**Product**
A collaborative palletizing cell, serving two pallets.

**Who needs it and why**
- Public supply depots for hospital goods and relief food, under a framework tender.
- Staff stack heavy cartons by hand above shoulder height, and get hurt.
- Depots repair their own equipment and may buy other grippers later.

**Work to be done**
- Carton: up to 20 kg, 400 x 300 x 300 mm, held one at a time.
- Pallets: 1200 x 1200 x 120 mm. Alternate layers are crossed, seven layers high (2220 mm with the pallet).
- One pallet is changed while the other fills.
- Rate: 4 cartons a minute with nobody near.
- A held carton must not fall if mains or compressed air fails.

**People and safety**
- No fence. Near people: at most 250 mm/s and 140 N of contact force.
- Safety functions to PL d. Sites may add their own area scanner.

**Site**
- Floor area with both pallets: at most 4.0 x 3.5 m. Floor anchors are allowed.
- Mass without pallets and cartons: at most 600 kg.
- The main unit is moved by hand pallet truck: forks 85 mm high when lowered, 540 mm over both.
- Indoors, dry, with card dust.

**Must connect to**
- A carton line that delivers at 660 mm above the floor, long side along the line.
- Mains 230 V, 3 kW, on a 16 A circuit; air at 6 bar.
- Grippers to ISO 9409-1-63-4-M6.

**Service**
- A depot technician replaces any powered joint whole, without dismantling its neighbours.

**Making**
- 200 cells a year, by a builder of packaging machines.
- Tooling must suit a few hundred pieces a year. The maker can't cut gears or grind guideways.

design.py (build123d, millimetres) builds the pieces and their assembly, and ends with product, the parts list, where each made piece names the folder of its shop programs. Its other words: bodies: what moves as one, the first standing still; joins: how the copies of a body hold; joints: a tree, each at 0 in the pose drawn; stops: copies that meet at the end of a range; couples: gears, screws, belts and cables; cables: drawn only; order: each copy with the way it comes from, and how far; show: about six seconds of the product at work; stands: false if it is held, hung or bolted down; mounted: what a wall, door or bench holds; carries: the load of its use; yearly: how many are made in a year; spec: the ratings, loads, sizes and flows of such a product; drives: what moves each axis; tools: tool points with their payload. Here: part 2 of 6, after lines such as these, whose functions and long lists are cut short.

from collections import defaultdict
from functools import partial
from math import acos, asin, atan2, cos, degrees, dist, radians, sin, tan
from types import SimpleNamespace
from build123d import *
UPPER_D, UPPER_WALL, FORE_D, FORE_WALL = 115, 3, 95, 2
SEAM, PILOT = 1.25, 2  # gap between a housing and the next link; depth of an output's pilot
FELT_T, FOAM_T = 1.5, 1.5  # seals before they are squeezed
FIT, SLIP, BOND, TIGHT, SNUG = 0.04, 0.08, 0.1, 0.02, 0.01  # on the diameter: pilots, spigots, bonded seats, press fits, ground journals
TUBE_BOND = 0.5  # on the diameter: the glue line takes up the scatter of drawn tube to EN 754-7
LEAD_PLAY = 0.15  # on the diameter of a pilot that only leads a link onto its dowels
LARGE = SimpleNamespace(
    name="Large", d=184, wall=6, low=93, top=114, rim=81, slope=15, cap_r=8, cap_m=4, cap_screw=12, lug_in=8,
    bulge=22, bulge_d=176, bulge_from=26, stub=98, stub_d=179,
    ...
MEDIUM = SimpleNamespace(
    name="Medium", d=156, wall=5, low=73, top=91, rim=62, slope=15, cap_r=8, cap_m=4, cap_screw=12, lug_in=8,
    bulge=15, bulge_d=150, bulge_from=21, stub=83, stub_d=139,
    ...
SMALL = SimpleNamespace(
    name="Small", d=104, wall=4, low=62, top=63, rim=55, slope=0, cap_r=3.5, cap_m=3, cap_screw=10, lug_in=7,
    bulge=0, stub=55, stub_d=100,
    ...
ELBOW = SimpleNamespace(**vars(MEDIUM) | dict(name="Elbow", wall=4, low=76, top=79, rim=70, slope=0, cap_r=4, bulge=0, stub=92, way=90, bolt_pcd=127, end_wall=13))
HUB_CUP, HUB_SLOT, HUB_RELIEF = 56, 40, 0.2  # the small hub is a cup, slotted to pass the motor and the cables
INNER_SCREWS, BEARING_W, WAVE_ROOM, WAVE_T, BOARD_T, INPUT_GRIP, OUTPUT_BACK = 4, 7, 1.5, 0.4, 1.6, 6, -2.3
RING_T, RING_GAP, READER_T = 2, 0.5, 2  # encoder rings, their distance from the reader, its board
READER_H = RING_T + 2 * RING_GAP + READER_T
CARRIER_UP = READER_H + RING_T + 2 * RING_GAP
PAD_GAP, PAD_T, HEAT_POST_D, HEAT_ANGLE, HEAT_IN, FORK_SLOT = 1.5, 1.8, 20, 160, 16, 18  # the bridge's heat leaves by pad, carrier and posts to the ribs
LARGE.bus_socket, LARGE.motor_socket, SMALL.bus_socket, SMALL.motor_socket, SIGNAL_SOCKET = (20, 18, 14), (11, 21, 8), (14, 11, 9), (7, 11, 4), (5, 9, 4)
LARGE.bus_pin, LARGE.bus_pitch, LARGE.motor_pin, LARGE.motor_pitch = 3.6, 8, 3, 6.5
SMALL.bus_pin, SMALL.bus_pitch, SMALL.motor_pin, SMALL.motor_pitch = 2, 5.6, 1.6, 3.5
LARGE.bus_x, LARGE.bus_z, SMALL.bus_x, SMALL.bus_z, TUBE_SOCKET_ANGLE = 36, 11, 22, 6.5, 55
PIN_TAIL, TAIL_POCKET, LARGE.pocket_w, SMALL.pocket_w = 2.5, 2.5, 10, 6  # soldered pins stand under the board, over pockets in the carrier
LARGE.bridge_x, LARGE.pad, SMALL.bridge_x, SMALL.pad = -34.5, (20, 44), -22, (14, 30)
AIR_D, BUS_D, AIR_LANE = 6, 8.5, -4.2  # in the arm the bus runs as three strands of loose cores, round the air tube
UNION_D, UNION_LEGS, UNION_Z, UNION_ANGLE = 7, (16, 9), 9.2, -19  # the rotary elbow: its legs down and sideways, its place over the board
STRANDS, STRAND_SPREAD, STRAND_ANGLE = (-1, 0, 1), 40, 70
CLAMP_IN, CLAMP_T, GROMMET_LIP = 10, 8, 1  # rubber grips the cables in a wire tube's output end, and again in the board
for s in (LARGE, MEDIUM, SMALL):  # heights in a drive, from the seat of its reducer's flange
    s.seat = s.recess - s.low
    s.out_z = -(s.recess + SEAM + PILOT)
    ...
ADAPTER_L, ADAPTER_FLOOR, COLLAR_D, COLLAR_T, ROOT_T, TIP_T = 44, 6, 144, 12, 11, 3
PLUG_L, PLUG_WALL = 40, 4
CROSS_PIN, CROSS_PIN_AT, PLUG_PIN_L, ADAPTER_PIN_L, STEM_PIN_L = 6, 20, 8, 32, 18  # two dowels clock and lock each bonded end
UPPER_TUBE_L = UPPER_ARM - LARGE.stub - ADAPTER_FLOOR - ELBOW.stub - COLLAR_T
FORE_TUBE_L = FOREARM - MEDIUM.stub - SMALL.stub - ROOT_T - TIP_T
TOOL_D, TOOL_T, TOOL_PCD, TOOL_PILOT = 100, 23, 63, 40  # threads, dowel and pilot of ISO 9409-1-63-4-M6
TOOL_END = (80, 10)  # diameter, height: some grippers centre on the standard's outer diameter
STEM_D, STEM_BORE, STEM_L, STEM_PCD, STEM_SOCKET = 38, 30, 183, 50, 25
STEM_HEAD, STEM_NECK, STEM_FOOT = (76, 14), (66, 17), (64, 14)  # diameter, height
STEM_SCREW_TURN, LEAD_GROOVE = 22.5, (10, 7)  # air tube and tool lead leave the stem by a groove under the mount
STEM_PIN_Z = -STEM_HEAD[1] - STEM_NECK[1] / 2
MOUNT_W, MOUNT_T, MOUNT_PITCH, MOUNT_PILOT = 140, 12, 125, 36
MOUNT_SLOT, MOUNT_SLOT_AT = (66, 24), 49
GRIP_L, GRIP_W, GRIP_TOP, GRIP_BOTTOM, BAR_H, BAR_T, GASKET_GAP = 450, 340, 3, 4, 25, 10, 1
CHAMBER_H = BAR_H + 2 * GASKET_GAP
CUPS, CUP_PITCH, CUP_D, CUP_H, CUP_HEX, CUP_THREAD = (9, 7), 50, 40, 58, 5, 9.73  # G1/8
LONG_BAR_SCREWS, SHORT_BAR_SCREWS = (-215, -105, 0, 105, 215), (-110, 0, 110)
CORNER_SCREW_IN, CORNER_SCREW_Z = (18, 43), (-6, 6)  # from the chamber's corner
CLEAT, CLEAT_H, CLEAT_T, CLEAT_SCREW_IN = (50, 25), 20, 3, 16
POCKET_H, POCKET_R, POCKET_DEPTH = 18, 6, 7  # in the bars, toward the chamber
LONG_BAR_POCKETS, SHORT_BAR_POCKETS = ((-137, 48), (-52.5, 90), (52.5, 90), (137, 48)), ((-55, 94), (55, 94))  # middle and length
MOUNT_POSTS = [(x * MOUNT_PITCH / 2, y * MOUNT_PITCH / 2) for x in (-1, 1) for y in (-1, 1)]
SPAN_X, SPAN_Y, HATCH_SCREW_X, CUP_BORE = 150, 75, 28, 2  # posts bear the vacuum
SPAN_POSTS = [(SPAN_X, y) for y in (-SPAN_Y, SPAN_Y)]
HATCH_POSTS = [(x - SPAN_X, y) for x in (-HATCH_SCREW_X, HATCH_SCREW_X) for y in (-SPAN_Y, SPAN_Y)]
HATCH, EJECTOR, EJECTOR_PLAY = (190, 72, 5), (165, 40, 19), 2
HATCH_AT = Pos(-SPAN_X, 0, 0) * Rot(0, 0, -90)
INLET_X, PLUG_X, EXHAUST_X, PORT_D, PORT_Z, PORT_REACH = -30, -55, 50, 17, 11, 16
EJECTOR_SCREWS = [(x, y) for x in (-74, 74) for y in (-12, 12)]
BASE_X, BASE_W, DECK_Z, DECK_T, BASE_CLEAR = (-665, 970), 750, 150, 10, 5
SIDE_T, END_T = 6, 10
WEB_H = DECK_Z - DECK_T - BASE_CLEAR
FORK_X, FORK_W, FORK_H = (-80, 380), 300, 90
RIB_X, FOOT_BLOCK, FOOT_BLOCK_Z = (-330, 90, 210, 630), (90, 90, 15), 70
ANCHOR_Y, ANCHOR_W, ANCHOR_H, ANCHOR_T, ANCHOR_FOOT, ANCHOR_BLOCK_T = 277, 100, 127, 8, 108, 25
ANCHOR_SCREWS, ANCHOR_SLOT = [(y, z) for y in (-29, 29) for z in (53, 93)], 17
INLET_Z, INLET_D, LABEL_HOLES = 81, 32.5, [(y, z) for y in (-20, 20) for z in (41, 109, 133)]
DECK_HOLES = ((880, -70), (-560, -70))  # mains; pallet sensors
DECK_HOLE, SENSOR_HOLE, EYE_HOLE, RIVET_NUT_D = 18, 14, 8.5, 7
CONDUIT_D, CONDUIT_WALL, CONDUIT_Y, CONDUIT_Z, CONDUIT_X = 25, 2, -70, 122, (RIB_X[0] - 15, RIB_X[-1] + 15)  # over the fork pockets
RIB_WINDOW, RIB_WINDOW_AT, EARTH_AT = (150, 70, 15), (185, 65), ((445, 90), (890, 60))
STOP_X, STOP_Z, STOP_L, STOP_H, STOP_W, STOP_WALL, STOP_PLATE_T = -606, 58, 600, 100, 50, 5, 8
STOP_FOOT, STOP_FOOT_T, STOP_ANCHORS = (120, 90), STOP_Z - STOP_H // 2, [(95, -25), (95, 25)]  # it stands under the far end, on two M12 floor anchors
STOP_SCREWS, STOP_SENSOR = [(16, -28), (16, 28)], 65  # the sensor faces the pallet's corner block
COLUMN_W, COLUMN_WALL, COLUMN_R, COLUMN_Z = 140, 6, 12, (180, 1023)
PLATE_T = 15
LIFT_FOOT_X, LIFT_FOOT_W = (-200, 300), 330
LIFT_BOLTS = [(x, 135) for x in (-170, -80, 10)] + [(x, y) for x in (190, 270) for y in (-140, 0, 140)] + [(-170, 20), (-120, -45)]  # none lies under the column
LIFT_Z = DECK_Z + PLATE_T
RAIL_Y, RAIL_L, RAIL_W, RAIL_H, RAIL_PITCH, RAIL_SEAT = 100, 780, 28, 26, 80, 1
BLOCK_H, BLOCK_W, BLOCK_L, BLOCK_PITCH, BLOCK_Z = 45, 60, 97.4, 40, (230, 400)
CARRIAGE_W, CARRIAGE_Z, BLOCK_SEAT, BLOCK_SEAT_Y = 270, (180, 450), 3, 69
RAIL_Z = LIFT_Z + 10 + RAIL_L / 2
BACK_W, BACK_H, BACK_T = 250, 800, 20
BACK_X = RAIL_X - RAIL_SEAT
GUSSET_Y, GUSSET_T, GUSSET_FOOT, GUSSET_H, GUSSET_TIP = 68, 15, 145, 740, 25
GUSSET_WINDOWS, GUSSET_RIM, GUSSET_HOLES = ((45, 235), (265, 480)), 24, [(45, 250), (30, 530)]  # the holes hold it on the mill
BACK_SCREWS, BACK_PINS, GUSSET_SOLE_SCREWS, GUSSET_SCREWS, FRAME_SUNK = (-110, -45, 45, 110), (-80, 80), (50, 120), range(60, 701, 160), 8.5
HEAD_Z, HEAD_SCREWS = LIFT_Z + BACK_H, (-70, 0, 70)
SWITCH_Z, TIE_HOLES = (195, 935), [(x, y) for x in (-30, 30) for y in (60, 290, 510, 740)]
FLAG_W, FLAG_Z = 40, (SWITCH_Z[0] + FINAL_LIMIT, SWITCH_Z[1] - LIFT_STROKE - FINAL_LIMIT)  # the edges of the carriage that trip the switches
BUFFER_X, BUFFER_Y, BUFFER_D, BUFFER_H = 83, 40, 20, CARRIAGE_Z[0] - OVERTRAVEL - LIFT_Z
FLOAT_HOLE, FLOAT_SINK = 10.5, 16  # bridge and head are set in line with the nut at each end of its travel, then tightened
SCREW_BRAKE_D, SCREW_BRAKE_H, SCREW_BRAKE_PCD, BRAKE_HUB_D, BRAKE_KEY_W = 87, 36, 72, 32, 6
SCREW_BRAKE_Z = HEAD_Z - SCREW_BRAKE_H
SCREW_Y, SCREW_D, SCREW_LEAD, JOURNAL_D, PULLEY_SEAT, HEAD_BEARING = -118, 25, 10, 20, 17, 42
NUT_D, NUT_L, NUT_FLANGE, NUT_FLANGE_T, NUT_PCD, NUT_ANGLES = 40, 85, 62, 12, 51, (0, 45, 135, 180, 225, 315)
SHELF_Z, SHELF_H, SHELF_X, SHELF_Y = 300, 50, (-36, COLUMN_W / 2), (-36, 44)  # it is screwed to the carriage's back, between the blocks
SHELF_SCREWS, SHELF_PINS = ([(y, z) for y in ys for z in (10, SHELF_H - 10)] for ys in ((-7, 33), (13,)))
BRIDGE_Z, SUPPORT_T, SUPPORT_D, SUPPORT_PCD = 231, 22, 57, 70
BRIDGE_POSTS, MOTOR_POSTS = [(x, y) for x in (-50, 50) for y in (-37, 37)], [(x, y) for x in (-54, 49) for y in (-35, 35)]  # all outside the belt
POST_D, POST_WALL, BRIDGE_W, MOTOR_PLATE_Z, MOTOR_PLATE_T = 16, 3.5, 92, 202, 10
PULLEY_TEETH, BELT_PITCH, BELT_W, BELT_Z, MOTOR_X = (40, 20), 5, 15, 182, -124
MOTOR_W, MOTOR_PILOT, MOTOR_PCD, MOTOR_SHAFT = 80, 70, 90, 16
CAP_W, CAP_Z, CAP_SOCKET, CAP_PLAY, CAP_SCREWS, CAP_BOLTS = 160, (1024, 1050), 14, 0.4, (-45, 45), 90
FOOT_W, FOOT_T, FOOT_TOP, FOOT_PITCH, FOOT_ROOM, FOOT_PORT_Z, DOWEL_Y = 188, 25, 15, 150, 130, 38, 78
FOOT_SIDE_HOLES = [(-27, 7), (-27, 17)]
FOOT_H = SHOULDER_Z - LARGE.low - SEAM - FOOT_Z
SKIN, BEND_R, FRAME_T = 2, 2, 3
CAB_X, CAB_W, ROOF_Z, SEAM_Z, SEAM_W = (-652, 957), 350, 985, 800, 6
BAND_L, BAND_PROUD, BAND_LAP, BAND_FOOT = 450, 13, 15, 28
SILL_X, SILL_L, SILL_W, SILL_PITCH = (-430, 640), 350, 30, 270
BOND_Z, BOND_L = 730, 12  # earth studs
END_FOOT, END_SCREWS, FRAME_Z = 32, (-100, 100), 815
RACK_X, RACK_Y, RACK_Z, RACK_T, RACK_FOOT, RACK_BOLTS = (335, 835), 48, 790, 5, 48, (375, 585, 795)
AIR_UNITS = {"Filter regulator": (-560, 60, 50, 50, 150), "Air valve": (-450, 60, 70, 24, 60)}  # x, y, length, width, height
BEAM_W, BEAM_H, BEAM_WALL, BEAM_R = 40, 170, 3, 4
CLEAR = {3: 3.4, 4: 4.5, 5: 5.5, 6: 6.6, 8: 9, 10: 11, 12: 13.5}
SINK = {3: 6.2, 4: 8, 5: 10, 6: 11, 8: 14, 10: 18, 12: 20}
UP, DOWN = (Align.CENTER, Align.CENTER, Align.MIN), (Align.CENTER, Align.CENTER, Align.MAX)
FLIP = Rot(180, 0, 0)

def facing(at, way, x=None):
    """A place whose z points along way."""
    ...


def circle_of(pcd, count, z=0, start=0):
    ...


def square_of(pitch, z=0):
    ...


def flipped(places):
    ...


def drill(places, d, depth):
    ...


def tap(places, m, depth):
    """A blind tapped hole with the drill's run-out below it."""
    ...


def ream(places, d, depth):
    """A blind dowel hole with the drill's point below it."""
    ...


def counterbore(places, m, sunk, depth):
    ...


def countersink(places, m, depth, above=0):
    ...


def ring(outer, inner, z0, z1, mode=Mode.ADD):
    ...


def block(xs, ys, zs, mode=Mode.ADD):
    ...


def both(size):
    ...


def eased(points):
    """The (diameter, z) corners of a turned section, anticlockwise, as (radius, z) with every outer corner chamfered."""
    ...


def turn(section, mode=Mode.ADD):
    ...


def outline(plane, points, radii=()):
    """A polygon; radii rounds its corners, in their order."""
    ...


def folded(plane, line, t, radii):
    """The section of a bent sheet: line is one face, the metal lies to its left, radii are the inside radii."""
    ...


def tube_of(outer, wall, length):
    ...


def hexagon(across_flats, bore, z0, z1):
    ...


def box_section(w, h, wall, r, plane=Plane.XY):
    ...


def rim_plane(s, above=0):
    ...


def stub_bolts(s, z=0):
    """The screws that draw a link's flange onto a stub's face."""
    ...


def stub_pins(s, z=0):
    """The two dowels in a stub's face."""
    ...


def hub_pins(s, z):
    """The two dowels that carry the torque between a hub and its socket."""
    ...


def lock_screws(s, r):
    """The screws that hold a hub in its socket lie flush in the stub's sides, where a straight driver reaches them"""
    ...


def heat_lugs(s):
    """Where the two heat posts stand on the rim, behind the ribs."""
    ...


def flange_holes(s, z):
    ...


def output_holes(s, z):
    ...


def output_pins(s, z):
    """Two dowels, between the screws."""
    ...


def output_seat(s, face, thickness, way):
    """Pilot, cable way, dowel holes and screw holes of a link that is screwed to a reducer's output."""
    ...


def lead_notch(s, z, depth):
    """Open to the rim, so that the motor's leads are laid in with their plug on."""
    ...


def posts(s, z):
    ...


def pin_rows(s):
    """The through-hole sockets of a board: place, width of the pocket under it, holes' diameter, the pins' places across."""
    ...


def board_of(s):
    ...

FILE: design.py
def board_carrier(s):
    """It holds the wire tube's bearing and spreads the bridge's heat; a fork leads this to the heat posts."""
    top, spots = s.carrier_z + s.carrier_t, [(lug.position.X, lug.position.Y) for lug in heat_lugs(s)]
    with BuildPart() as plate:
        with BuildSketch(Plane.XY.offset(s.carrier_z)):
            Circle(s.board / 2)
            if spots:
                (x, y), r = spots[0], HEAT_POST_D / 2
                RectangleRounded(r - x, 2 * (y + r), r, align=(Align.MAX, Align.CENTER))
                with Locations((-s.board / 2 - 1, 0)):  # the motor's leads rise between the prongs
                    RectangleRounded(s.board, FORK_SLOT, 4, align=(Align.MAX, Align.CENTER), mode=Mode.SUBTRACT)
        extrude(amount=s.carrier_t)
        drill([Pos(0, 0, top)], s.tube_bearing[0] + TIGHT, s.carrier_t)
        drill(posts(s, top), CLEAR[3], s.carrier_t)
        for place, width, _, pins in pin_rows(board_of(s)):  # they leave 1.5 of air round the longest pin
            with BuildSketch(Plane(Pos(0, 0, top - BOARD_T) * place)):
                SlotCenterToCenter(pins[-1] - pins[0], width, rotation=90)
            extrude(amount=-TAIL_POCKET, mode=Mode.SUBTRACT)
        if spots:
            drill(at_height(spots, top), CLEAR[5], s.carrier_t)
    return plate.part


def heat_post_l(s):
    return s.seat + s.carrier_z - heat_lugs(s)[0].position.Z


def heat_post(s):
    with BuildPart() as post:  # its foot is mitred to the rim; both ends are set in heat paste
        ring(HEAT_POST_D, CLEAR[5], -HEAT_POST_D, heat_post_l(s))
        split(bisect_by=rim_plane(s, -s.rim), keep=Keep.TOP)
    return post.part


def thermal_pad(s):
    with BuildPart() as pad:
        with Locations((s.bridge_x + 3, 0, 0)):
            Box(*s.pad, PAD_T)
    return pad.part


def reducer_case(s):
    with BuildPart() as case:
        ring(s.body, s.in_d + 0.9, -s.flange_t - 2, s.depth)
        ring(s.flange, s.body - 1, -s.flange_t, 0)
        ring(s.nose_d, 0, s.front_z, s.depth, Mode.SUBTRACT)  # its floor shuts in the front bearing's outer ring
        ring(s.front_way, 0, s.front_z - 0.5, s.depth, Mode.SUBTRACT)
        ring(s.out_d + 0.9, 0, s.out_z, -2, Mode.SUBTRACT)  # the output turns in here on crossed rollers
        drill(flange_holes(s, 0), CLEAR[s.flange_m], s.flange_t)
        drill(circle_of(s.floor_pcd, INNER_SCREWS, s.depth, 45), s.floor_m, 10)
    return case.part


def reducer_output(s):
    with BuildPart() as disc:
        turn(eased([(0, s.out_z), (s.out_d, s.out_z), (s.out_d, OUTPUT_BACK), (0, OUTPUT_BACK)]))
        ring(s.tube + FIT, 0, s.out_z, OUTPUT_BACK, Mode.SUBTRACT)
        drill(output_holes(s, s.out_z), s.out_m, s.out_screw - s.out_grip + 2)
        drill(flipped(output_pins(s, s.out_z)), s.pin_d - TIGHT, s.pin_d)
    return disc.part


def reducer_input(s):
    with BuildPart() as shaft:
        ring(s.in_d, s.in_bore, -1.8, s.front_z)
        ring(s.seal[0] - FIT, s.in_bore, s.front_z, s.front_z + PILOT)
        drill(circle_of(s.in_pcd, INNER_SCREWS, s.front_z), s.in_m, 8)
    return shaft.part


def stator(s):
    with BuildPart() as stack:
        ring(s.stator, s.gap_d, s.stack_z, s.stack_z + s.stack)
    return stack.part


def windings(s):
    tall = (s.coils - s.stack) / 2
    with BuildPart() as heads:
        for z in (s.stack_z - tall, s.stack_z + s.stack):
            ring(s.stator - 2 * s.land, s.gap_d + 2.6, z, z + tall)
        ends = heads.edges().filter_by(GeomType.CIRCLE).group_by(Axis.Z)
        chamfer(ends[0] + ends[-1], tall * 0.3)
    return heads.part


def rotor(s):
    with BuildPart() as magnets:
        ring(s.gap_d - 1.2, s.rotor, s.stack_z - 2, s.stack_z + s.stack + 2)
    return magnets.part


def bearing_ring(bore, outside, width, outer, floating=False):
    split_d, track_d, play = bore + (outside - bore) * 0.32, bore + (outside - bore) * 0.6, 0.05 * outer
    with BuildPart() as race:
        turn(eased([(d, z) for d, z in zip((split_d + 0.2, outside, outside, split_d + 0.2) if outer else (bore, split_d, split_d, bore), (0, 0, width, width))]))
        if floating:  # only the balls hold the outer ring; their row is a band on the inner ring
            ring(track_d + 4 * play, split_d, 0.3 * width - play, 0.7 * width + play, Mode.SUBTRACT if outer else Mode.ADD)
    return race.part


def brake_body(s):
    with BuildPart() as magnet:
        ring(s.casing, s.tail + 9, s.brake_z, s.reader_z)
        ring(2 * s.lead_r - s.notch - 4, 0, s.brake_z + 2, s.brake_z + 5, Mode.SUBTRACT)  # between armature and counter plate
        holes = circle_of(2 * s.rear_r, INNER_SCREWS, s.reader_z, 45)
        drill(holes, CLEAR[s.rear_m], s.brake)
        drill(holes, SINK[s.rear_m] + 1, s.rear_m)  # open to the rim
        lead_notch(s, s.reader_z, s.brake)
        drill(posts(s, s.reader_z), 3, 9)
    return magnet.part


def brake_disc(s):
    with BuildPart() as disc:  # its hub lies between the end of the flats and the encoder ring
        with BuildSketch(Plane.XY.offset(s.flats_z)):
            Circle(s.tail / 2 + 4)
            with BuildSketch(mode=Mode.SUBTRACT):
                Circle((s.tail + BOND) / 2)
                Rectangle(2 * s.tail, s.flats + SLIP, mode=Mode.INTERSECT)
        extrude(amount=s.brake)
        ring(2 * s.lead_r - s.notch - 5, s.tail + 1, s.brake_z + 2.2, s.brake_z + 4.8)
    return disc.part


def encoder_ring(s, output):
    z = s.scale_z if output else s.reader_z + RING_GAP
    with BuildPart() as scale:  # pressed on to a shoulder; a puller gets under its rim
        ring(s.tail + 18, s.tube if output else s.tail, z, z + RING_T)
        if output:
            ring(s.tube + 1.8, s.tube, z, s.carrier_z)
    return scale.part


def encoder_reader(s):
    with BuildPart() as reader:  # it reads one ring with each face
        ring(2 * s.post_r + 8, s.tube_body + 2, s.reader_z + READER_H - READER_T, s.reader_z + READER_H)
        with Locations(*posts(s, s.reader_z)):
            Cylinder(3.5, CARRIER_UP, align=UP)
        drill(posts(s, s.carrier_z), CLEAR[3], CARRIER_UP)
    return reader.part


def strand_holes(s, z=0):
    return [Rot(0, 0, k * STRAND_SPREAD) * Pos(s.strand_r, 0, z) for k in STRANDS]


def cable_clamp(s):
    with BuildPart() as insert:  # squeezed into the wire tube, it grips air tube and strands, which so turn with the output
        ring(s.tube_bore + 0.4, AIR_D, 0, CLAMP_T)
        drill(strand_holes(s, CLAMP_T), s.strand, CLAMP_T)
    return insert.part


def board_grommet(s):
    bore, under = UNION_D - 0.3, -BOARD_T - GROMMET_LIP
    with BuildPart() as grommet:  # it holds the rotary elbow on the axis, and takes the strands' twist and pull off the sockets
        ring(s.board_hole + 2, bore, 0, GROMMET_LIP)
        ring(s.board_hole, bore, -BOARD_T, 0)
        turn([(bore / 2, under), (s.board_hole / 2 - 0.3, under), (s.board_hole / 2 + 0.7, -BOARD_T), (bore / 2, -BOARD_T)])
        drill(strand_holes(s, GROMMET_LIP), s.strand, GROMMET_LIP - under)
    return grommet.part


def washer(outer, bore, t):
    with BuildPart() as disc:
        ring(outer, bore, 0, t)
    return disc.part


# ---------------------------------------------------------------- links
def pilot_corners(s, bore):
    depth = PILOT - 0.2  # only the flange bears
    return [(bore, -depth), (s.pilot - LEAD_PLAY, -depth), (s.pilot - LEAD_PLAY, 0)]


def hub_corners(s):
    """What goes into a stub's socket: a plug, and a flange that bears on the floor of the recess."""
    floor = -PILOT - s.out_grip
    inside = [(s.way, floor), (HUB_CUP, floor), (HUB_CUP, -s.hub_l)] if s is SMALL else [(s.way, -s.hub_l)]
    return [*inside, (s.hub, -s.hub_l), (s.hub, -s.hub_t), (s.hub_flange, -s.hub_t)]


def hub_section(s):
    return eased([*hub_corners(s), (s.hub_flange, 0), (s.out_d + FIT, 0), (s.out_d + FIT, -PILOT), (s.way, -PILOT)])


def hub_fixings(s):
    """The threads for the lock screws and the holes for the dowels."""
    if s is SMALL:
        drill(lock_screws(s, s.hub / 2), s.lock_m, (s.hub - HUB_CUP) / 2 + 1)
        block(both(s.hub_flange), both(HUB_SLOT), (-s.hub_l, -PILOT - s.out_grip), Mode.SUBTRACT)
    else:
        tap(lock_screws(s, s.hub / 2), s.lock_m, s.lock_screw - (s.stub_d - s.hub) / 2 + 2)
    ream(flipped(hub_pins(s, -s.hub_t)), s.hub_pin[0] + 0.02, s.hub_t + 1)


def output_hub(s):
    """It is screwed to a finished joint's output, and then plugged into the housing next to it."""
    turned, floor = Rot(0, 0, s.hub_turn), -PILOT - s.out_grip
    with BuildPart() as hub:
        turn(hub_section(s))
        hub_fixings(s)
        drill([turned * p for p in output_pins(s, 0)], s.pin_d + 0.02, s.hub_l if s is LARGE else -floor)
        drill([turned * p for p in output_holes(s, floor)], CLEAR[s.out_m], s.out_grip)
        if s is LARGE:
            drill([turned * p for p in output_holes(s, -s.hub_l)], SINK[s.out_m], s.hub_l + floor)
    return hub.part


def plug_section(s, flange_d, flange_t, tube_bore):
    """A tube's end: a pilot or a hub for the stub, a flange, and a plug that is bonded in the tube."""
    plug, end = tube_bore - TUBE_BOND, flange_t + PLUG_L
    hollow = plug - 2 * PLUG_WALL
    if not s.bolt_pcd:
        return eased([*hub_corners(s), (s.hub_flange, HUB_RELIEF), (flange_d, HUB_RELIEF), (flange_d, flange_t), (plug, flange_t), (plug, end), (hollow, end), (hollow, flange_t), (s.way, flange_t)])
    inside = [(hollow, flange_t + 5), (s.way, flange_t + 5)] if hollow > s.way else []
    return eased([*pilot_corners(s, min(s.way, hollow)), (flange_d, 0), (flange_d, flange_t), (plug, flange_t), (plug, end), (hollow, end), *inside])


def shoulder_adapter_section():
    socket = UPPER_D + TUBE_BOND
    return eased([*pilot_corners(LARGE, LARGE.way), (LARGE.stub_d, 0), (LARGE.stub_d, ADAPTER_L), (socket, ADAPTER_L), (socket, ADAPTER_FLOOR), (LARGE.way, ADAPTER_FLOOR)])


def elbow_collar_section():
    return plug_section(ELBOW, COLLAR_D, COLLAR_T, UPPER_D - 2 * UPPER_WALL)


def forearm_root_section():
    return plug_section(MEDIUM, MEDIUM.stub_d, ROOT_T, FORE_D - 2 * FORE_WALL)


def forearm_tip_section():
    return plug_section(SMALL, FORE_D, TIP_T, FORE_D - 2 * FORE_WALL)


def cross_pins(r, z):
    return [facing((side * r, 0, z), (side, 0, 0)) for side in (1, -1)]


def tube_end(s, section, flange_t, tube_seat):
    """The end of a link that is screwed to a stub, on a pilot or hub and two dowels; two more go across the tube."""
    with BuildPart() as end:
        turn(section)
        if s.bolt_pcd:
            drill(stub_pins(s, flange_t + 5), s.pin_d - TIGHT, flange_t + 5 + PILOT)
            counterbore(stub_bolts(s, flange_t), s.bolt_m, flange_t - s.bolt_grip, flange_t)
        else:
            hub_fixings(s)
        drill(cross_pins(s.stub_d / 2, tube_seat + CROSS_PIN_AT), CROSS_PIN - TIGHT, s.stub_d / 2)
    return end.part


def make_shoulder_adapter():
    return tube_end(LARGE, shoulder_adapter_section(), ADAPTER_L, ADAPTER_FLOOR)


def make_elbow_collar():
    return tube_end(ELBOW, elbow_collar_section(), COLLAR_T, COLLAR_T)


def make_forearm_root():
    return tube_end(MEDIUM, forearm_root_section(), ROOT_T, ROOT_T)


def make_forearm_tip():
    return tube_end(SMALL, forearm_tip_section(), TIP_T, TIP_T)


def link_tube(d, wall, length):
    with BuildPart() as tube:  # one jig reams both ends in line, which sets the joints' axes parallel
        ring(d, d - 2 * wall, 0, length)
        drill(cross_pins(d / 2, CROSS_PIN_AT) + cross_pins(d / 2, length - CROSS_PIN_AT), CROSS_PIN + 0.02, d / 2)
    return tube.part


def make_upper_arm_tube():
    return link_tube(UPPER_D, UPPER_WALL, UPPER_TUBE_L)


def make_forearm_tube():
    return link_tube(FORE_D, FORE_WALL, FORE_TUBE_L)


def make_arm_foot():
    with BuildPart() as foot:
        with BuildSketch():
            RectangleRounded(FOOT_W, FOOT_W, 4)
        extrude(amount=FOOT_T)
        ring(LARGE.d, 0, FOOT_T, FOOT_H)
        ring(FOOT_ROOM, 0, 0, FOOT_H - FOOT_TOP, Mode.SUBTRACT)
        output_seat(LARGE, Pos(0, 0, FOOT_H), FOOT_TOP, LARGE.tube + 4)
        drill(square_of(FOOT_PITCH, FOOT_T), CLEAR[12], FOOT_T)
        drill([Pos(0, y, 0) * FLIP for y in (-DOWEL_Y, DOWEL_Y)], 8.02, 14)
        drill([facing((-LARGE.d / 2, 0, FOOT_PORT_Z), (-1, 0, 0))], 22, 30)  # cable and air tube
        tap([facing((FOOT_W / 2, y, z), (1, 0, 0)) for y, z in FOOT_SIDE_HOLES], 4, 8)
    return foot.part


# ---------------------------------------------------------------- tool
def tool_flange_section():
    pilot, way = SMALL.out_d + FIT, SMALL.tube + 3
    end, step_z = TOOL_END[0], TOOL_END[1] - TOOL_T
    return eased([(TOOL_PILOT, -TOOL_T), (end, -TOOL_T), (end, step_z), (TOOL_D, step_z), (TOOL_D, 0), (pilot, 0), (pilot, -PILOT), (way, -PILOT), (way, 6 - TOOL_T), (TOOL_PILOT, 6 - TOOL_T)])


def make_tool_flange():
    with BuildPart() as flange:
        turn(tool_flange_section())
        counterbore(output_holes(SMALL, -TOOL_T), SMALL.out_m, TOOL_T - PILOT - SMALL.out_grip, TOOL_T)
        tap(flipped(circle_of(TOOL_PCD, 4, -TOOL_T, 45)), 6, 13)
        drill(flipped(circle_of(TOOL_PCD, 1, -TOOL_T)), 6 - TIGHT, 8)
        drill(output_pins(SMALL, 0), SMALL.pin_d + 0.02, PILOT + SMALL.pin_d + 1)
    return flange.part


def stem_head_section():
    head, neck, pilot = -STEM_HEAD[1], -STEM_HEAD[1] - STEM_NECK[1], TOOL_PILOT - FIT
    return eased([(STEM_D + BOND, neck), (STEM_NECK[0], neck), (STEM_NECK[0], head), (STEM_HEAD[0], head), (STEM_HEAD[0], 0), (pilot, 0), (pilot, 4), (STEM_BORE, 4),
                  (STEM_BORE, neck + STEM_SOCKET), (STEM_D + BOND, neck + STEM_SOCKET)])


def make_stem_head():
    neck = STEM_HEAD[1] + STEM_NECK[1]
    with BuildPart() as head:
        turn(stem_head_section())
        counterbore(flipped(circle_of(TOOL_PCD, 4, -neck, 45)), 6, STEM_NECK[1], neck)
        drill(circle_of(TOOL_PCD, 1), 6.02, 9)
        drill(cross_pins(STEM_NECK[0] / 2, STEM_PIN_Z), CROSS_PIN - TIGHT, STEM_NECK[0] / 2)
    return head.part


def stem_section():
    top, foot, pilot = STEM_SOCKET - STEM_HEAD[1] - STEM_NECK[1], STEM_FOOT[1] - STEM_L, MOUNT_PILOT - FIT
    return eased([(STEM_BORE, -STEM_L - 4), (pilot, -STEM_L - 4), (pilot, -STEM_L), (STEM_FOOT[0], -STEM_L), (STEM_FOOT[0], foot), (STEM_D, foot), (STEM_D, top), (STEM_BORE, top)])


def stem_screws(z):
    return circle_of(STEM_PCD, 4, z, STEM_SCREW_TURN)


def make_tool_stem():
    foot = STEM_FOOT[1] - STEM_L
    with BuildPart() as stem:
        turn(stem_section())
        drill(stem_screws(foot), CLEAR[6], STEM_FOOT[1])
        drill(circle_of(TOOL_PCD, 4, foot, 45), CLEAR[6], STEM_FOOT[1])  # way for the driver
        drill(cross_pins(STEM_D / 2, STEM_PIN_Z), CROSS_PIN + 0.02, STEM_D / 2)
    return stem.part


def make_gripper_mount():
    with BuildPart() as plate:
        with BuildSketch():
            RectangleRounded(MOUNT_W, MOUNT_W, 3)
            with PolarLocations(MOUNT_SLOT_AT, 4):
                SlotOverall(*MOUNT_SLOT, rotation=90, mode=Mode.SUBTRACT)
        extrude(amount=MOUNT_T)
        drill([Pos(0, 0, MOUNT_T)], MOUNT_PILOT + 0.3, MOUNT_T)
        block((-MOUNT_W / 2, 0), both(LEAD_GROOVE[0]), (0, LEAD_GROOVE[1]), Mode.SUBTRACT)
        drill(stem_screws(MOUNT_T), 6, MOUNT_T)
        drill(circle_of(TOOL_PCD, 4, MOUNT_T, 45) + square_of(MOUNT_PITCH, MOUNT_T), CLEAR[6], MOUNT_T)
    return plate.part


def rim_screws():
    long_y, short_x = (GRIP_W - BAR_T) / 2, (GRIP_L - BAR_T) / 2
    return [(x, y) for x in LONG_BAR_SCREWS for y in (-long_y, long_y)] + [(x, y) for x in (-short_x, short_x) for y in SHORT_BAR_SCREWS]


def cup_spots():
    return [((i - CUPS[0] // 2) * CUP_PITCH, (k - CUPS[1] // 2) * CUP_PITCH) for i in range(CUPS[0]) for k in range(CUPS[1])]


def at_height(spots, z):
    return [Pos(x, y, z) for x, y in spots]


def make_gripper_lid():
    with BuildPart() as lid:
        Box(GRIP_L, GRIP_W, GRIP_TOP, align=UP)
        countersink(at_height(rim_screws() + SPAN_POSTS, GRIP_TOP), 4, GRIP_TOP)
        drill(at_height(MOUNT_POSTS, GRIP_TOP), CLEAR[6], GRIP_TOP)
        drill(at_height(HATCH_POSTS, GRIP_TOP), CLEAR[4], GRIP_TOP)
        with BuildSketch(Plane(HATCH_AT)):
            RectangleRounded(EJECTOR[0] + EJECTOR_PLAY, EJECTOR[1] + EJECTOR_PLAY, 2)
        extrude(amount=GRIP_TOP, mode=Mode.SUBTRACT)
    return lid.part


def hatch_screws(z):
    return [HATCH_AT.inverse() * p for p in at_height(HATCH_POSTS, z)]


def hatch_blank(t):
    with BuildSketch() as shape:
        RectangleRounded(*HATCH)
    extrude(shape.sketch, t)
    drill([Pos(x, 0, t) for x in (INLET_X, PLUG_X, EXHAUST_X)], PORT_D, t)


def make_ejector_hatch():
    with BuildPart() as hatch:  # four screws free it, and the ejector's filter is in the hand
        hatch_blank(GRIP_TOP)
        countersink(hatch_screws(GRIP_TOP) + at_height(EJECTOR_SCREWS, GRIP_TOP), 4, GRIP_TOP)
    return hatch.part


def make_cup_plate():
    with BuildPart() as plate:
        Box(GRIP_L, GRIP_W, GRIP_BOTTOM, align=UP)
        countersink(flipped(at_height(rim_screws() + SPAN_POSTS + HATCH_POSTS, 0)), 4, GRIP_BOTTOM)
        drill(at_height(MOUNT_POSTS, GRIP_BOTTOM), CLEAR[6], GRIP_BOTTOM)
        drill(at_height(cup_spots(), GRIP_BOTTOM), CUP_THREAD, GRIP_BOTTOM)
    return plate.part


def make_gripper_gasket():
    with BuildPart() as gasket:  # closed-cell foam, squeezed by a third
        Box(GRIP_L, GRIP_W, FOAM_T, align=UP)
        Box(GRIP_L - 2 * BAR_T, GRIP_W - 2 * BAR_T, FOAM_T, align=UP, mode=Mode.SUBTRACT)
        drill(at_height(rim_screws(), FOAM_T), CLEAR[4], FOAM_T)
    return gasket.part


def make_ejector_gasket():
    with BuildPart() as gasket:  # it seals the hatch on the lid, and shuts the ejector's ports and screws off from the chamber
        hatch_blank(FOAM_T)
        drill(hatch_screws(FOAM_T) + at_height(EJECTOR_SCREWS, FOAM_T), CLEAR[4], FOAM_T)
    return gasket.part


def corner_screws(y):
    return [facing((side * (GRIP_L / 2 - BAR_T - x), y, z), (0, y, 0)) for side in (-1, 1) for x in CORNER_SCREW_IN for z in CORNER_SCREW_Z]


def cleat_screws(x):
    """In a cleat, whose corner is the origin and whose legs run along +x and +y."""
    return [facing((x, CLEAT_SCREW_IN, z), (1, 0, 0)) for z in CORNER_SCREW_Z]


def bar_pockets(face, pockets):
    with BuildSketch(face) as shapes:
        for x, length in pockets:
            with Locations((x, 0)):
                RectangleRounded(length, POCKET_H, POCKET_R)
    extrude(shapes.sketch, -POCKET_DEPTH, mode=Mode.SUBTRACT)


def make_long_bar():
    with BuildPart() as bar:
        Box(GRIP_L, BAR_T, BAR_H)
        drill([Pos(x, 0, BAR_H / 2) for x in LONG_BAR_SCREWS], 4, BAR_H)
        drill(corner_screws(-BAR_T / 2), CLEAR[4], BAR_T)
        bar_pockets(Plane((0, BAR_T / 2, 0), (1, 0, 0), (0, 1, 0)), LONG_BAR_POCKETS)
    return bar.part


def make_short_bar():
    length = GRIP_W - 2 * BAR_T
    with BuildPart() as bar:
        Box(BAR_T, length, BAR_H)
        drill([Pos(0, y, BAR_H / 2) for y in SHORT_BAR_SCREWS], 4, BAR_H)
        tap([facing((BAR_T / 2, y, z), (1, 0, 0)) for y in both(length - 2 * CLEAT_SCREW_IN) for z in CORNER_SCREW_Z], 4, 6.1)
        bar_pockets(Plane.YZ.offset(BAR_T / 2), SHORT_BAR_POCKETS)
    return bar.part


def make_corner_cleat():
    with BuildPart() as angle:
        block((0, CLEAT[0]), (0, CLEAT[1]), both(CLEAT_H))
        block((CLEAT_T, CLEAT[0]), (CLEAT_T, CLEAT[1]), both(CLEAT_H), Mode.SUBTRACT)
        drill([facing((x, 0, z), (0, -1, 0)) for x in CORNER_SCREW_IN for z in CORNER_SCREW_Z], 4, CLEAT_T)
        drill(cleat_screws(CLEAT_T), CLEAR[4], CLEAT_T)
    return angle.part


def chamber_post(m):
    with BuildPart() as post:  # its ends, the bars' ends and all threads in the chamber are set in sealant
        with BuildSketch():
            RegularPolygon(m - 1 if m > 4 else 3.5, 6, major_radius=False)
        extrude(amount=CHAMBER_H)
        drill([Pos(0, 0, CHAMBER_H)], m, CHAMBER_H)
    return post.part


def make_ejector():
    length, width, height = EJECTOR
    with BuildPart() as ejector:  # it draws from the chamber through the filter in its underside
        Box(length, width, height, align=DOWN)
        drill(at_height(EJECTOR_SCREWS, 0), 4, 10)
        drill([Pos(INLET_X, 0, 0)], CUP_THREAD, 12)
        drill([Pos(EXHAUST_X, 0, 0)], 16, 12)
        drill([facing((INLET_X, 0, -10), (-1, 0, 0))], 3, EXHAUST_X - INLET_X)
        drill([Pos(0, 0, -height) * FLIP], 10, 9)
        with Locations((PLUG_X, 0, 0)):
            Cylinder(4, 7, align=UP)  # its M8 socket
    return ejector.part


def elbow_body(d, leg_d, bottom):
    """An angled fitting that stands on the ejector, with its leg along +y."""
    ring(d, 0, bottom, PORT_Z + leg_d / 2 + 0.5)
    with Locations(facing((0, 0, PORT_Z), (0, 1, 0))):
        Cylinder(leg_d / 2, PORT_REACH, align=UP)


def make_air_elbow():
    with BuildPart() as elbow:  # pressing its collet frees the air tube
        elbow_body(12, 11, 0)
        hexagon(13, 0, 0, 4)
        ring(CUP_THREAD, 0, -6, 0)
        drill([Pos(0, 0, -6) * FLIP], 4.5, PORT_Z + 8)
        drill([facing((0, PORT_REACH, PORT_Z), (0, 1, 0))], 4, PORT_REACH)
    return elbow.part


def make_tool_plug():
    with BuildPart() as plug:
        elbow_body(10, 7, 0)
        drill([FLIP], 8, 7.5)
    return plug.part


def make_tube_union():
    down, side = UNION_LEGS
    with BuildPart() as union:  # the barb in its lower leg turns with the joint's output, so the air tube isn't twisted; drawn as one piece
        ring(UNION_D, 0, -down, UNION_D / 2)
        with Locations(facing((0, 0, 0), (1, 0, 0))):
            Cylinder(UNION_D / 2 - 0.1, side, align=UP)
        drill([Pos(0, 0, -down) * FLIP], 3, down + 2)
        drill([facing((side, 0, 0), (1, 0, 0))], 2.8, side)
    return union.part


def make_cup_fitting():
    with BuildPart() as fitting:
        with BuildSketch():
            RegularPolygon(7, 6, major_radius=False)
        extrude(amount=-CUP_HEX)
        ring(CUP_THREAD, 0, 0, 7.5)
        ring(8, 0, -CUP_HEX - 7, -CUP_HEX)
        drill([Pos(0, 0, 7.5)], CUP_BORE, 20)  # the flow shuts an uncovered cup's valve, which lies in this bore
    return fitting.part


def make_bellows_cup():
    r, wall = CUP_D / 2, 2
    outside = [(10, -CUP_HEX), (10, -14), (r - 1, -21), (r - 1, -23), (12, -29), (r, -35), (r, -37), (12, -44), (r, -CUP_H + 2), (r, -CUP_H)]
    with BuildPart() as cup:
        turn([(4, -CUP_HEX), (4, -14)] + [(x - wall, z) for x, z in outside[1:]] + outside[::-1])
    return cup.part


# ---------------------------------------------------------------- base
def sill_bolts():
    return [(x + k * SILL_PITCH / 2, side * (CAB_W / 2 - SKIN - FRAME_T - 18)) for x in SILL_X for k in (-1, 1) for side in (-1, 1)]


def band_screws():
    return [(x, side * (CAB_W / 2 + BAND_PROUD + BAND_FOOT - 12)) for x in (-170, 170) for side in (-1, 1)]


def end_screws():
    return [(CAB_X[1] - END_FOOT + 10, y) for y in END_SCREWS]


def rack_bolts():
    return [(x, RACK_Y + RACK_T - RACK_FOOT + 14) for x in RACK_BOLTS]


def air_screws(name):
    x, y, length, _, _ = AIR_UNITS[name]
    return [(x + k * (length / 2 + 8), y) for k in (-1, 1)]


def make_deck():
    with BuildPart() as deck:
        block(BASE_X, both(BASE_W), (0, DECK_T))
        drill(at_height(LIFT_BOLTS, DECK_T), 10, DECK_T)
        drill(at_height(sill_bolts() + rack_bolts(), DECK_T), 8, DECK_T)
        drill(at_height(band_screws() + end_screws() + list(EARTH_AT), DECK_T), 6, DECK_T)
        drill(at_height([spot for name in AIR_UNITS for spot in air_screws(name)], DECK_T), 5, DECK_T)
        drill(at_height(DECK_HOLES, DECK_T), DECK_HOLE, DECK_T)
    return deck.part

def make_base_side():
    with BuildPart() as side:
        block((BASE_X[0] + END_T, BASE_X[1] - END_T), (BASE_CLEAR, BASE_CLEAR + WEB_H), (0, SIDE_T))
        with BuildSketch():
            with Locations(*[(x, 0) for x in FORK_X]):
                RectangleRounded(FORK_W, 2 * FORK_H, 10)
        extrude(amount=SIDE_T, mode=Mode.SUBTRACT)
        drill([Pos(STOP_X - x, STOP_Z + z, SIDE_T) for x, z in STOP_SCREWS], CLEAR[10], SIDE_T)
        drill([Pos(STOP_X - STOP_W / 2, STOP_Z, SIDE_T)], SENSOR_HOLE, SIDE_T)
    return side.part


def make_base_end():
    with BuildPart() as end:
        block(both(BASE_W), (BASE_CLEAR, BASE_CLEAR + WEB_H), (0, END_T))
        drill([Pos(0, INLET_Z, END_T)], INLET_D, END_T)
        drill(at_height(LABEL_HOLES, END_T), 5, END_T)
    return end.part


def make_base_rib():
    with BuildPart() as rib:
        block(both(BASE_W - 2 * SIDE_T), (BASE_CLEAR, BASE_CLEAR + WEB_H), (0, SIDE_T))
        drill([Pos(y, CONDUIT_Z, SIDE_T) for y in (-CONDUIT_Y, CONDUIT_Y)], CONDUIT_D + 0.2, SIDE_T)
        with BuildSketch():
            with Locations(*[(side * RIB_WINDOW_AT[0], RIB_WINDOW_AT[1]) for side in (-1, 1)]):
                RectangleRounded(*RIB_WINDOW)
        extrude(amount=SIDE_T, mode=Mode.SUBTRACT)
    return rib.part


def make_mains_conduit():
    return tube_of(CONDUIT_D, CONDUIT_WALL, CONDUIT_X[1] - CONDUIT_X[0])  # it keeps a truck's forks off the mains cable


def make_conduit_bush():
    bore = CONDUIT_D - 2 * CONDUIT_WALL
    with BuildPart() as bush:
        ring(CONDUIT_D, bore - 4, 0, 3)
        ring(bore + 0.2, bore - 4, -12, 0)
    return bush.part


def make_foot_block():
    with BuildPart() as plate:
        Box(*FOOT_BLOCK, align=UP)
        drill([Pos(0, 0, FOOT_BLOCK[2])], 16, FOOT_BLOCK[2])
    return plate.part


def make_levelling_foot():
    with BuildPart() as foot:
        turn([(0, 0), (40, 0), (40, 8), (14, 22), (8, 22), (8, 110), (0, 110)])
        hexagon(24, 0, 22, 34)
    return foot.part


def make_anchor_block():
    with BuildPart() as pad:
        block(both(ANCHOR_W), (BASE_CLEAR + 5, ANCHOR_H), (0, ANCHOR_BLOCK_T))
        drill(at_height(ANCHOR_SCREWS, ANCHOR_BLOCK_T), 10, ANCHOR_BLOCK_T)
    return pad.part


def make_anchor_bracket():
    with BuildPart() as bracket:
        extrude(folded(Plane.XZ, [(0, ANCHOR_H), (0, 0), (ANCHOR_FOOT, 0)], ANCHOR_T, [10]), ANCHOR_W / 2, both=True)
        with BuildSketch(Plane.YZ):  # upright slots follow the levelling feet
            with Locations(*ANCHOR_SCREWS):
                SlotOverall(ANCHOR_SLOT, CLEAR[10], rotation=90)
        extrude(amount=ANCHOR_T, mode=Mode.SUBTRACT)
        with BuildSketch():  # for an M12 floor anchor
            with Locations((68, 0)):
                SlotOverall(40, 14)
        extrude(amount=ANCHOR_T, mode=Mode.SUBTRACT)
    return bracket.part


def make_pallet_stop():
    with BuildPart() as channel:
        block((0, STOP_W), (0, STOP_L), both(STOP_H))
        block((STOP_WALL, STOP_W), (0, STOP_L), both(STOP_H - 2 * STOP_WALL), Mode.SUBTRACT)
        drill([facing((0, STOP_SENSOR, 0), (-1, 0, 0))], 12, STOP_WALL)
    return channel.part


def make_stop_plate():
    with BuildPart() as plate:
        block((-STOP_W - 5, 0), both(STOP_H + 6), (0, STOP_PLATE_T))
        drill([Pos(-x, z, STOP_PLATE_T) for x, z in STOP_SCREWS], CLEAR[10], STOP_PLATE_T)
        drill([Pos(-STOP_W / 2, 0, STOP_PLATE_T)], SENSOR_HOLE + 4, STOP_PLATE_T)
    return plate.part


def make_stop_foot():
    with BuildPart() as foot:  # the floor takes a pallet's knock, and the stop is a beam on two supports
        block((0, STOP_FOOT[0]), both(STOP_FOOT[1]), (0, STOP_FOOT_T))
        drill(at_height(STOP_ANCHORS, STOP_FOOT_T), CLEAR[12], STOP_FOOT_T)
    return foot.part


def barrel_switch(length):
    with BuildPart() as switch:  # M12 x 1
        Cylinder(6, length, align=DOWN)
    return switch.part


def gland(m, wall, ways):
    """ways: the place across and the diameter of each cable."""
    with BuildPart() as body:
        hexagon(m + 4, 0, 0, 5)
        ring(m + 1, 0, 5, 6 + 0.75 * m)
        ring(m, 0, -wall - 8, 0)
        for y, d in ways:
            drill([Pos(0, y, 2 * m)], d + 0.2, 4 * m)
    return body.part


def nut(across_flats, m, height):
    with BuildPart() as body:
        hexagon(across_flats, m, 0, height)
    return body.part


def cable_bush(hole, wall):
    with BuildPart() as bush:
        ring(hole + 4, 0.7 * hole, 0, 1.5)
        ring(hole, 0.7 * hole, -wall, 0)
        turn([(0.35 * hole, -wall - 1.5), (hole / 2 - 0.3, -wall - 1.5), (hole / 2 + 0.7, -wall), (0.35 * hole, -wall)])  # the lip that snaps through
    return bush.part


def make_rivet_nut():
    with BuildPart() as sleeve:  # drawn as a tight sleeve, without the collar that setting folds out behind the wall
        ring(RIVET_NUT_D, 5, -11, 0)
        ring(RIVET_NUT_D + 0.04, 5, -BEAM_WALL, 0)
    return sleeve.part


def make_earth_stud():
    with BuildPart() as stud:
        hexagon(13, 0, 0, 12)
        ring(6, 0, -DECK_T, 20)
    return stud.part


def make_bonding_stud():
    with BuildPart() as stud:  # with its lug between two nuts; it is masked for the powder
        ring(5, 0, 0, BOND_L)
        ring(12, 0, 0, 1.5)
        hexagon(8, 0, 1.5, 10)
    return stud.part


# ---------------------------------------------------------------- lift
def around(x, y, spots):
    return [(x + dx, y + dy) for dx, dy in spots]


def buffers():
    return [(BUFFER_X, y) for y in (-BUFFER_Y, BUFFER_Y)]


def sole_screws():
    return [(BACK_X + BACK_T / 2, y) for y in BACK_SCREWS] + [(BACK_X + BACK_T + x, y) for x in GUSSET_SOLE_SCREWS for y in (-GUSSET_Y, GUSSET_Y)]


def sole_pins():
    return [(BACK_X + BACK_T / 2, y) for y in BACK_PINS]


def gusset_screws():
    return [(y, z) for y in (-GUSSET_Y, GUSSET_Y) for z in GUSSET_SCREWS]


def make_lift_foot():
    with BuildPart() as plate:
        block(LIFT_FOOT_X, both(LIFT_FOOT_W), (0, PLATE_T))
        drill(at_height(LIFT_BOLTS, PLATE_T), CLEAR[10], PLATE_T)
        drill(at_height(around(0, SCREW_Y, BRIDGE_POSTS) + around(MOTOR_X, SCREW_Y, MOTOR_POSTS), PLATE_T), 8, PLATE_T)
        drill(at_height(buffers(), PLATE_T), 6, PLATE_T)
        drill([Pos(0, SCREW_Y, PLATE_T)], 70, PLATE_T)  # the large pulley goes on through here
        counterbore(flipped(at_height(sole_screws(), 0)), 8, FRAME_SUNK, PLATE_T)
        drill(at_height(sole_pins(), PLATE_T), 8 - TIGHT, PLATE_T)
    return plate.part


def rail_holes():
    return [RAIL_PITCH * (k - 4.5) for k in range(10)]


def make_lift_back():
    """Its rail face is z = 0; x is across, y the height above the lift's foot."""
    with BuildPart() as plate:
        block(both(BACK_W), (0, BACK_H), (-BACK_T, 0))
        with BuildSketch():
            with Locations(*[(0, y) for y in (180, 400, 620)]):
                RectangleRounded(100, 180, 20)
        extrude(amount=-BACK_T, mode=Mode.SUBTRACT)
        for y in (-RAIL_Y, RAIL_Y):
            block((y - RAIL_W / 2 - 0.05, y + RAIL_W / 2 + 0.05), (0, BACK_H), (-RAIL_SEAT, 0), Mode.SUBTRACT)
        drill([Pos(y, RAIL_Z - LIFT_Z + z, 0) for y in (-RAIL_Y, RAIL_Y) for z in rail_holes()], 8, BACK_T)
        drill([Pos(0, z - LIFT_Z, 0) for z in SWITCH_Z], 12, BACK_T)
        drill(at_height(TIE_HOLES, 0), CLEAR[6], BACK_T)  # for cable ties
        tap([facing((y, BACK_H, -BACK_T / 2), (0, 1, 0)) for y in HEAD_SCREWS], 8, 17)
        tap([facing((y, 0, -BACK_T / 2), (0, -1, 0)) for y in BACK_SCREWS], 8, 16)
        ream([facing((y, 0, -BACK_T / 2), (0, -1, 0)) for y in BACK_PINS], 8.02, 14)
        counterbore(at_height(gusset_screws(), 0), 8, FRAME_SUNK, BACK_T)
    return plate.part


def make_lift_gusset():
    def inside_slope(z):
        return GUSSET_FOOT - GUSSET_RIM - (GUSSET_FOOT - GUSSET_TIP) * (z - GUSSET_TIP) / (GUSSET_H - GUSSET_TIP)

    with BuildPart() as gusset:
        extrude(outline(Plane.XY, [(0, 0), (GUSSET_FOOT, 0), (GUSSET_FOOT, GUSSET_TIP), (GUSSET_TIP, GUSSET_H), (0, GUSSET_H)]), GUSSET_T)
        for low, high in GUSSET_WINDOWS:
            extrude(outline(Plane.XY, [(GUSSET_RIM, low), (inside_slope(low), low), (inside_slope(high), high), (GUSSET_RIM, high)], [8] * 4), GUSSET_T, mode=Mode.SUBTRACT)
        drill(at_height(GUSSET_HOLES, GUSSET_T), CLEAR[6], GUSSET_T)
        tap([facing((x, 0, GUSSET_T / 2), (0, -1, 0)) for x in GUSSET_SOLE_SCREWS] + [facing((0, z, GUSSET_T / 2), (-1, 0, 0)) for z in GUSSET_SCREWS], 8, 16)
    return gusset.part


def head_screws(z):
    return [Pos(BACK_X + BACK_T / 2, y, z) for y in HEAD_SCREWS]


def make_lift_head():
    half, back = SCREW_BRAKE_D / 2, BACK_X + BACK_T
    near, far = SCREW_Y - half, SCREW_Y + half
    with BuildPart() as head:
        extrude(outline(Plane.XY, [(-half, near), (back, near), (back, 90), (73, 90), (73, far), (-half, far)], [20, 5, 5, 5, 5, 20]), PLATE_T)
        drill([Pos(0, SCREW_Y, PLATE_T)], HEAD_BEARING - TIGHT, PLATE_T)  # the plate's arm gives 0.1 as the screw warms
        drill(head_screws(PLATE_T), FLOAT_HOLE, PLATE_T)
        drill(head_screws(PLATE_T), FLOAT_SINK, 8)
        drill(at_height(buffers(), PLATE_T), 6, PLATE_T)
        drill([Pos(0, SCREW_Y, 0) * p for p in circle_of(SCREW_BRAKE_PCD, 3, PLATE_T)], 4, PLATE_T)
    return head.part


def make_screw_brake():
    with BuildPart() as magnet:  # it holds the column if the belt fails or is taken off
        ring(SCREW_BRAKE_D, BRAKE_HUB_D + 1, SCREW_BRAKE_Z, HEAD_Z)
        ring(61, 0, HEAD_Z - 12, HEAD_Z - 5, Mode.SUBTRACT)  # between armature and counter plate
        drill(circle_of(SCREW_BRAKE_PCD, 3, HEAD_Z), CLEAR[4], SCREW_BRAKE_H)
    return magnet.part


def make_screw_brake_disc():
    with BuildPart() as disc:  # its hub lies between the screw's shoulder and the head's bearing
        ring(BRAKE_HUB_D, 0, SCREW_BRAKE_Z, HEAD_Z - 4)
        ring(JOURNAL_D + 6, 0, HEAD_Z - 4, HEAD_Z + 1.5)
        ring(60, 0, HEAD_Z - 11.8, HEAD_Z - 5.2)
        drill([Pos(0, 0, HEAD_Z + 1.5)], JOURNAL_D + FIT, 2 * SCREW_BRAKE_H)
        block((0, JOURNAL_D / 2 + 2.8), both(BRAKE_KEY_W + FIT), (SCREW_BRAKE_Z, HEAD_Z - 6), Mode.SUBTRACT)
    return disc.part


def rail_section(play=0):
    w, waist = RAIL_W / 2 + play, 10.25 + play
    half = [(w, 0), (w, 8 + play), (waist, 12), (waist, 16), (w, 20 - play), (w, RAIL_H + play)]
    return outline(Plane.YZ, half + [(-y, z) for y, z in reversed(half)])


def make_guide_rail():
    with BuildPart() as rail:
        extrude(rail_section(), RAIL_L / 2, both=True)
        counterbore([Pos(x, 0, RAIL_H) for x in rail_holes()], 8, 12, RAIL_H)
    return rail.part


def make_guide_block():
    with BuildPart() as carriage:
        block(both(BLOCK_L), both(BLOCK_W), (6, BLOCK_H - 1.5))
        block(both(70), both(BLOCK_W), (6, BLOCK_H))
        extrude(rail_section(0.05), BLOCK_L, both=True, mode=Mode.SUBTRACT)
        drill(square_of(BLOCK_PITCH, BLOCK_H), 8, 10)
    return carriage.part


def cap_screws(half, z):
    return [Rot(0, 0, a) * facing((half, y, z), (1, 0, 0)) for a in (0, 90, 180, 270) for y in CAP_SCREWS]


def make_column():
    with BuildPart() as column:
        extrude(box_section(COLUMN_W, COLUMN_W, COLUMN_WALL, COLUMN_R), COLUMN_Z[1] - COLUMN_Z[0])
    return column.part


def make_column_end():
    with BuildPart() as plate:  # it takes the arm's moment from four bolts; its weld is ground flush
        with BuildSketch():
            RectangleRounded(COLUMN_W, COLUMN_W, COLUMN_R)
        extrude(amount=PLATE_T)
        drill(square_of(CAP_BOLTS, PLATE_T), 12, PLATE_T)
        tap(cap_screws(COLUMN_W / 2, PLATE_T - CAP_SOCKET / 2), 6, 12)
    return plate.part


def block_screws():
    return [(y + dy, z + dz) for y in (-RAIL_Y, RAIL_Y) for z in BLOCK_Z for dy in both(BLOCK_PITCH) for dz in both(BLOCK_PITCH)]


def on_carriage(spots):
    return around(SCREW_Y, SHELF_Z, spots)


def make_carriage_plate():
    with BuildPart() as plate:
        block(both(CARRIAGE_W), CARRIAGE_Z, (0, PLATE_T))
        for side in (-1, 1):  # the blocks' seats
            block((side * BLOCK_SEAT_Y, side * CARRIAGE_W), CARRIAGE_Z, (PLATE_T - BLOCK_SEAT, PLATE_T), Mode.SUBTRACT)
        for edge, flag in zip(CARRIAGE_Z, FLAG_Z):
            block(both(FLAG_W), (edge, flag), (0, PLATE_T), Mode.SUBTRACT)
        drill(at_height(block_screws() + on_carriage(SHELF_SCREWS), PLATE_T), CLEAR[8], PLATE_T)
        drill(at_height(on_carriage(SHELF_PINS), PLATE_T), 8.02, PLATE_T)
    return plate.part


def nut_screws(z):
    return [Rot(0, 0, a) * Pos(NUT_PCD / 2, 0, z) for a in NUT_ANGLES]


def shelf_outline():
    (x0, x1), (y0, y1) = SHELF_X, SHELF_Y
    return [(x0, y0), (x1, y0), (x1, y1), (x0, y1)], [12, 1, 1, 12]


def make_nut_shelf():
    with BuildPart() as shelf:  # the column stands on the nut's flange; seat, bore and screwed face are milled in one set-up
        extrude(outline(Plane.XY, *shelf_outline()), SHELF_H)
        drill([Pos(0, 0, SHELF_H)], NUT_D + 2 * SLIP, SHELF_H)
        tap(flipped(nut_screws(0)), 6, 15)
        tap([facing((SHELF_X[1], y, z), (1, 0, 0)) for y, z in SHELF_SCREWS], 8, 20)
        ream([facing((SHELF_X[1], y, z), (1, 0, 0)) for y, z in SHELF_PINS], 8 - TIGHT, 13)
    return shelf.part


def make_bearing_bridge():
    with BuildPart() as bridge:
        with BuildSketch():
            RectangleRounded(120, BRIDGE_W, 6)
        extrude(amount=PLATE_T)
        drill([Pos(0, 0, PLATE_T)], SUPPORT_D + 0.3, PLATE_T)
        drill(circle_of(SUPPORT_PCD, 4, PLATE_T, 45), 6, PLATE_T)
        drill(at_height(BRIDGE_POSTS, PLATE_T), FLOAT_HOLE, PLATE_T)
    return bridge.part


def make_motor_plate():
    with BuildPart() as plate:
        with BuildSketch():
            with Locations((-3, 0)):
                RectangleRounded(132, BRIDGE_W + 2, 4)
            Circle(MOTOR_PILOT / 2 + 0.15, mode=Mode.SUBTRACT)
            with Locations(*MOTOR_POSTS):  # the slots set the belt's tension
                SlotOverall(12, CLEAR[8], mode=Mode.SUBTRACT)
        extrude(amount=MOTOR_PLATE_T)
        drill(circle_of(MOTOR_PCD, 4, MOTOR_PLATE_T, 45), 5, MOTOR_PLATE_T)
    return plate.part


def make_bridge_post():
    return tube_of(POST_D, POST_WALL, BRIDGE_Z - LIFT_Z)


def make_motor_post():
    return tube_of(POST_D, POST_WALL, MOTOR_PLATE_Z - LIFT_Z)
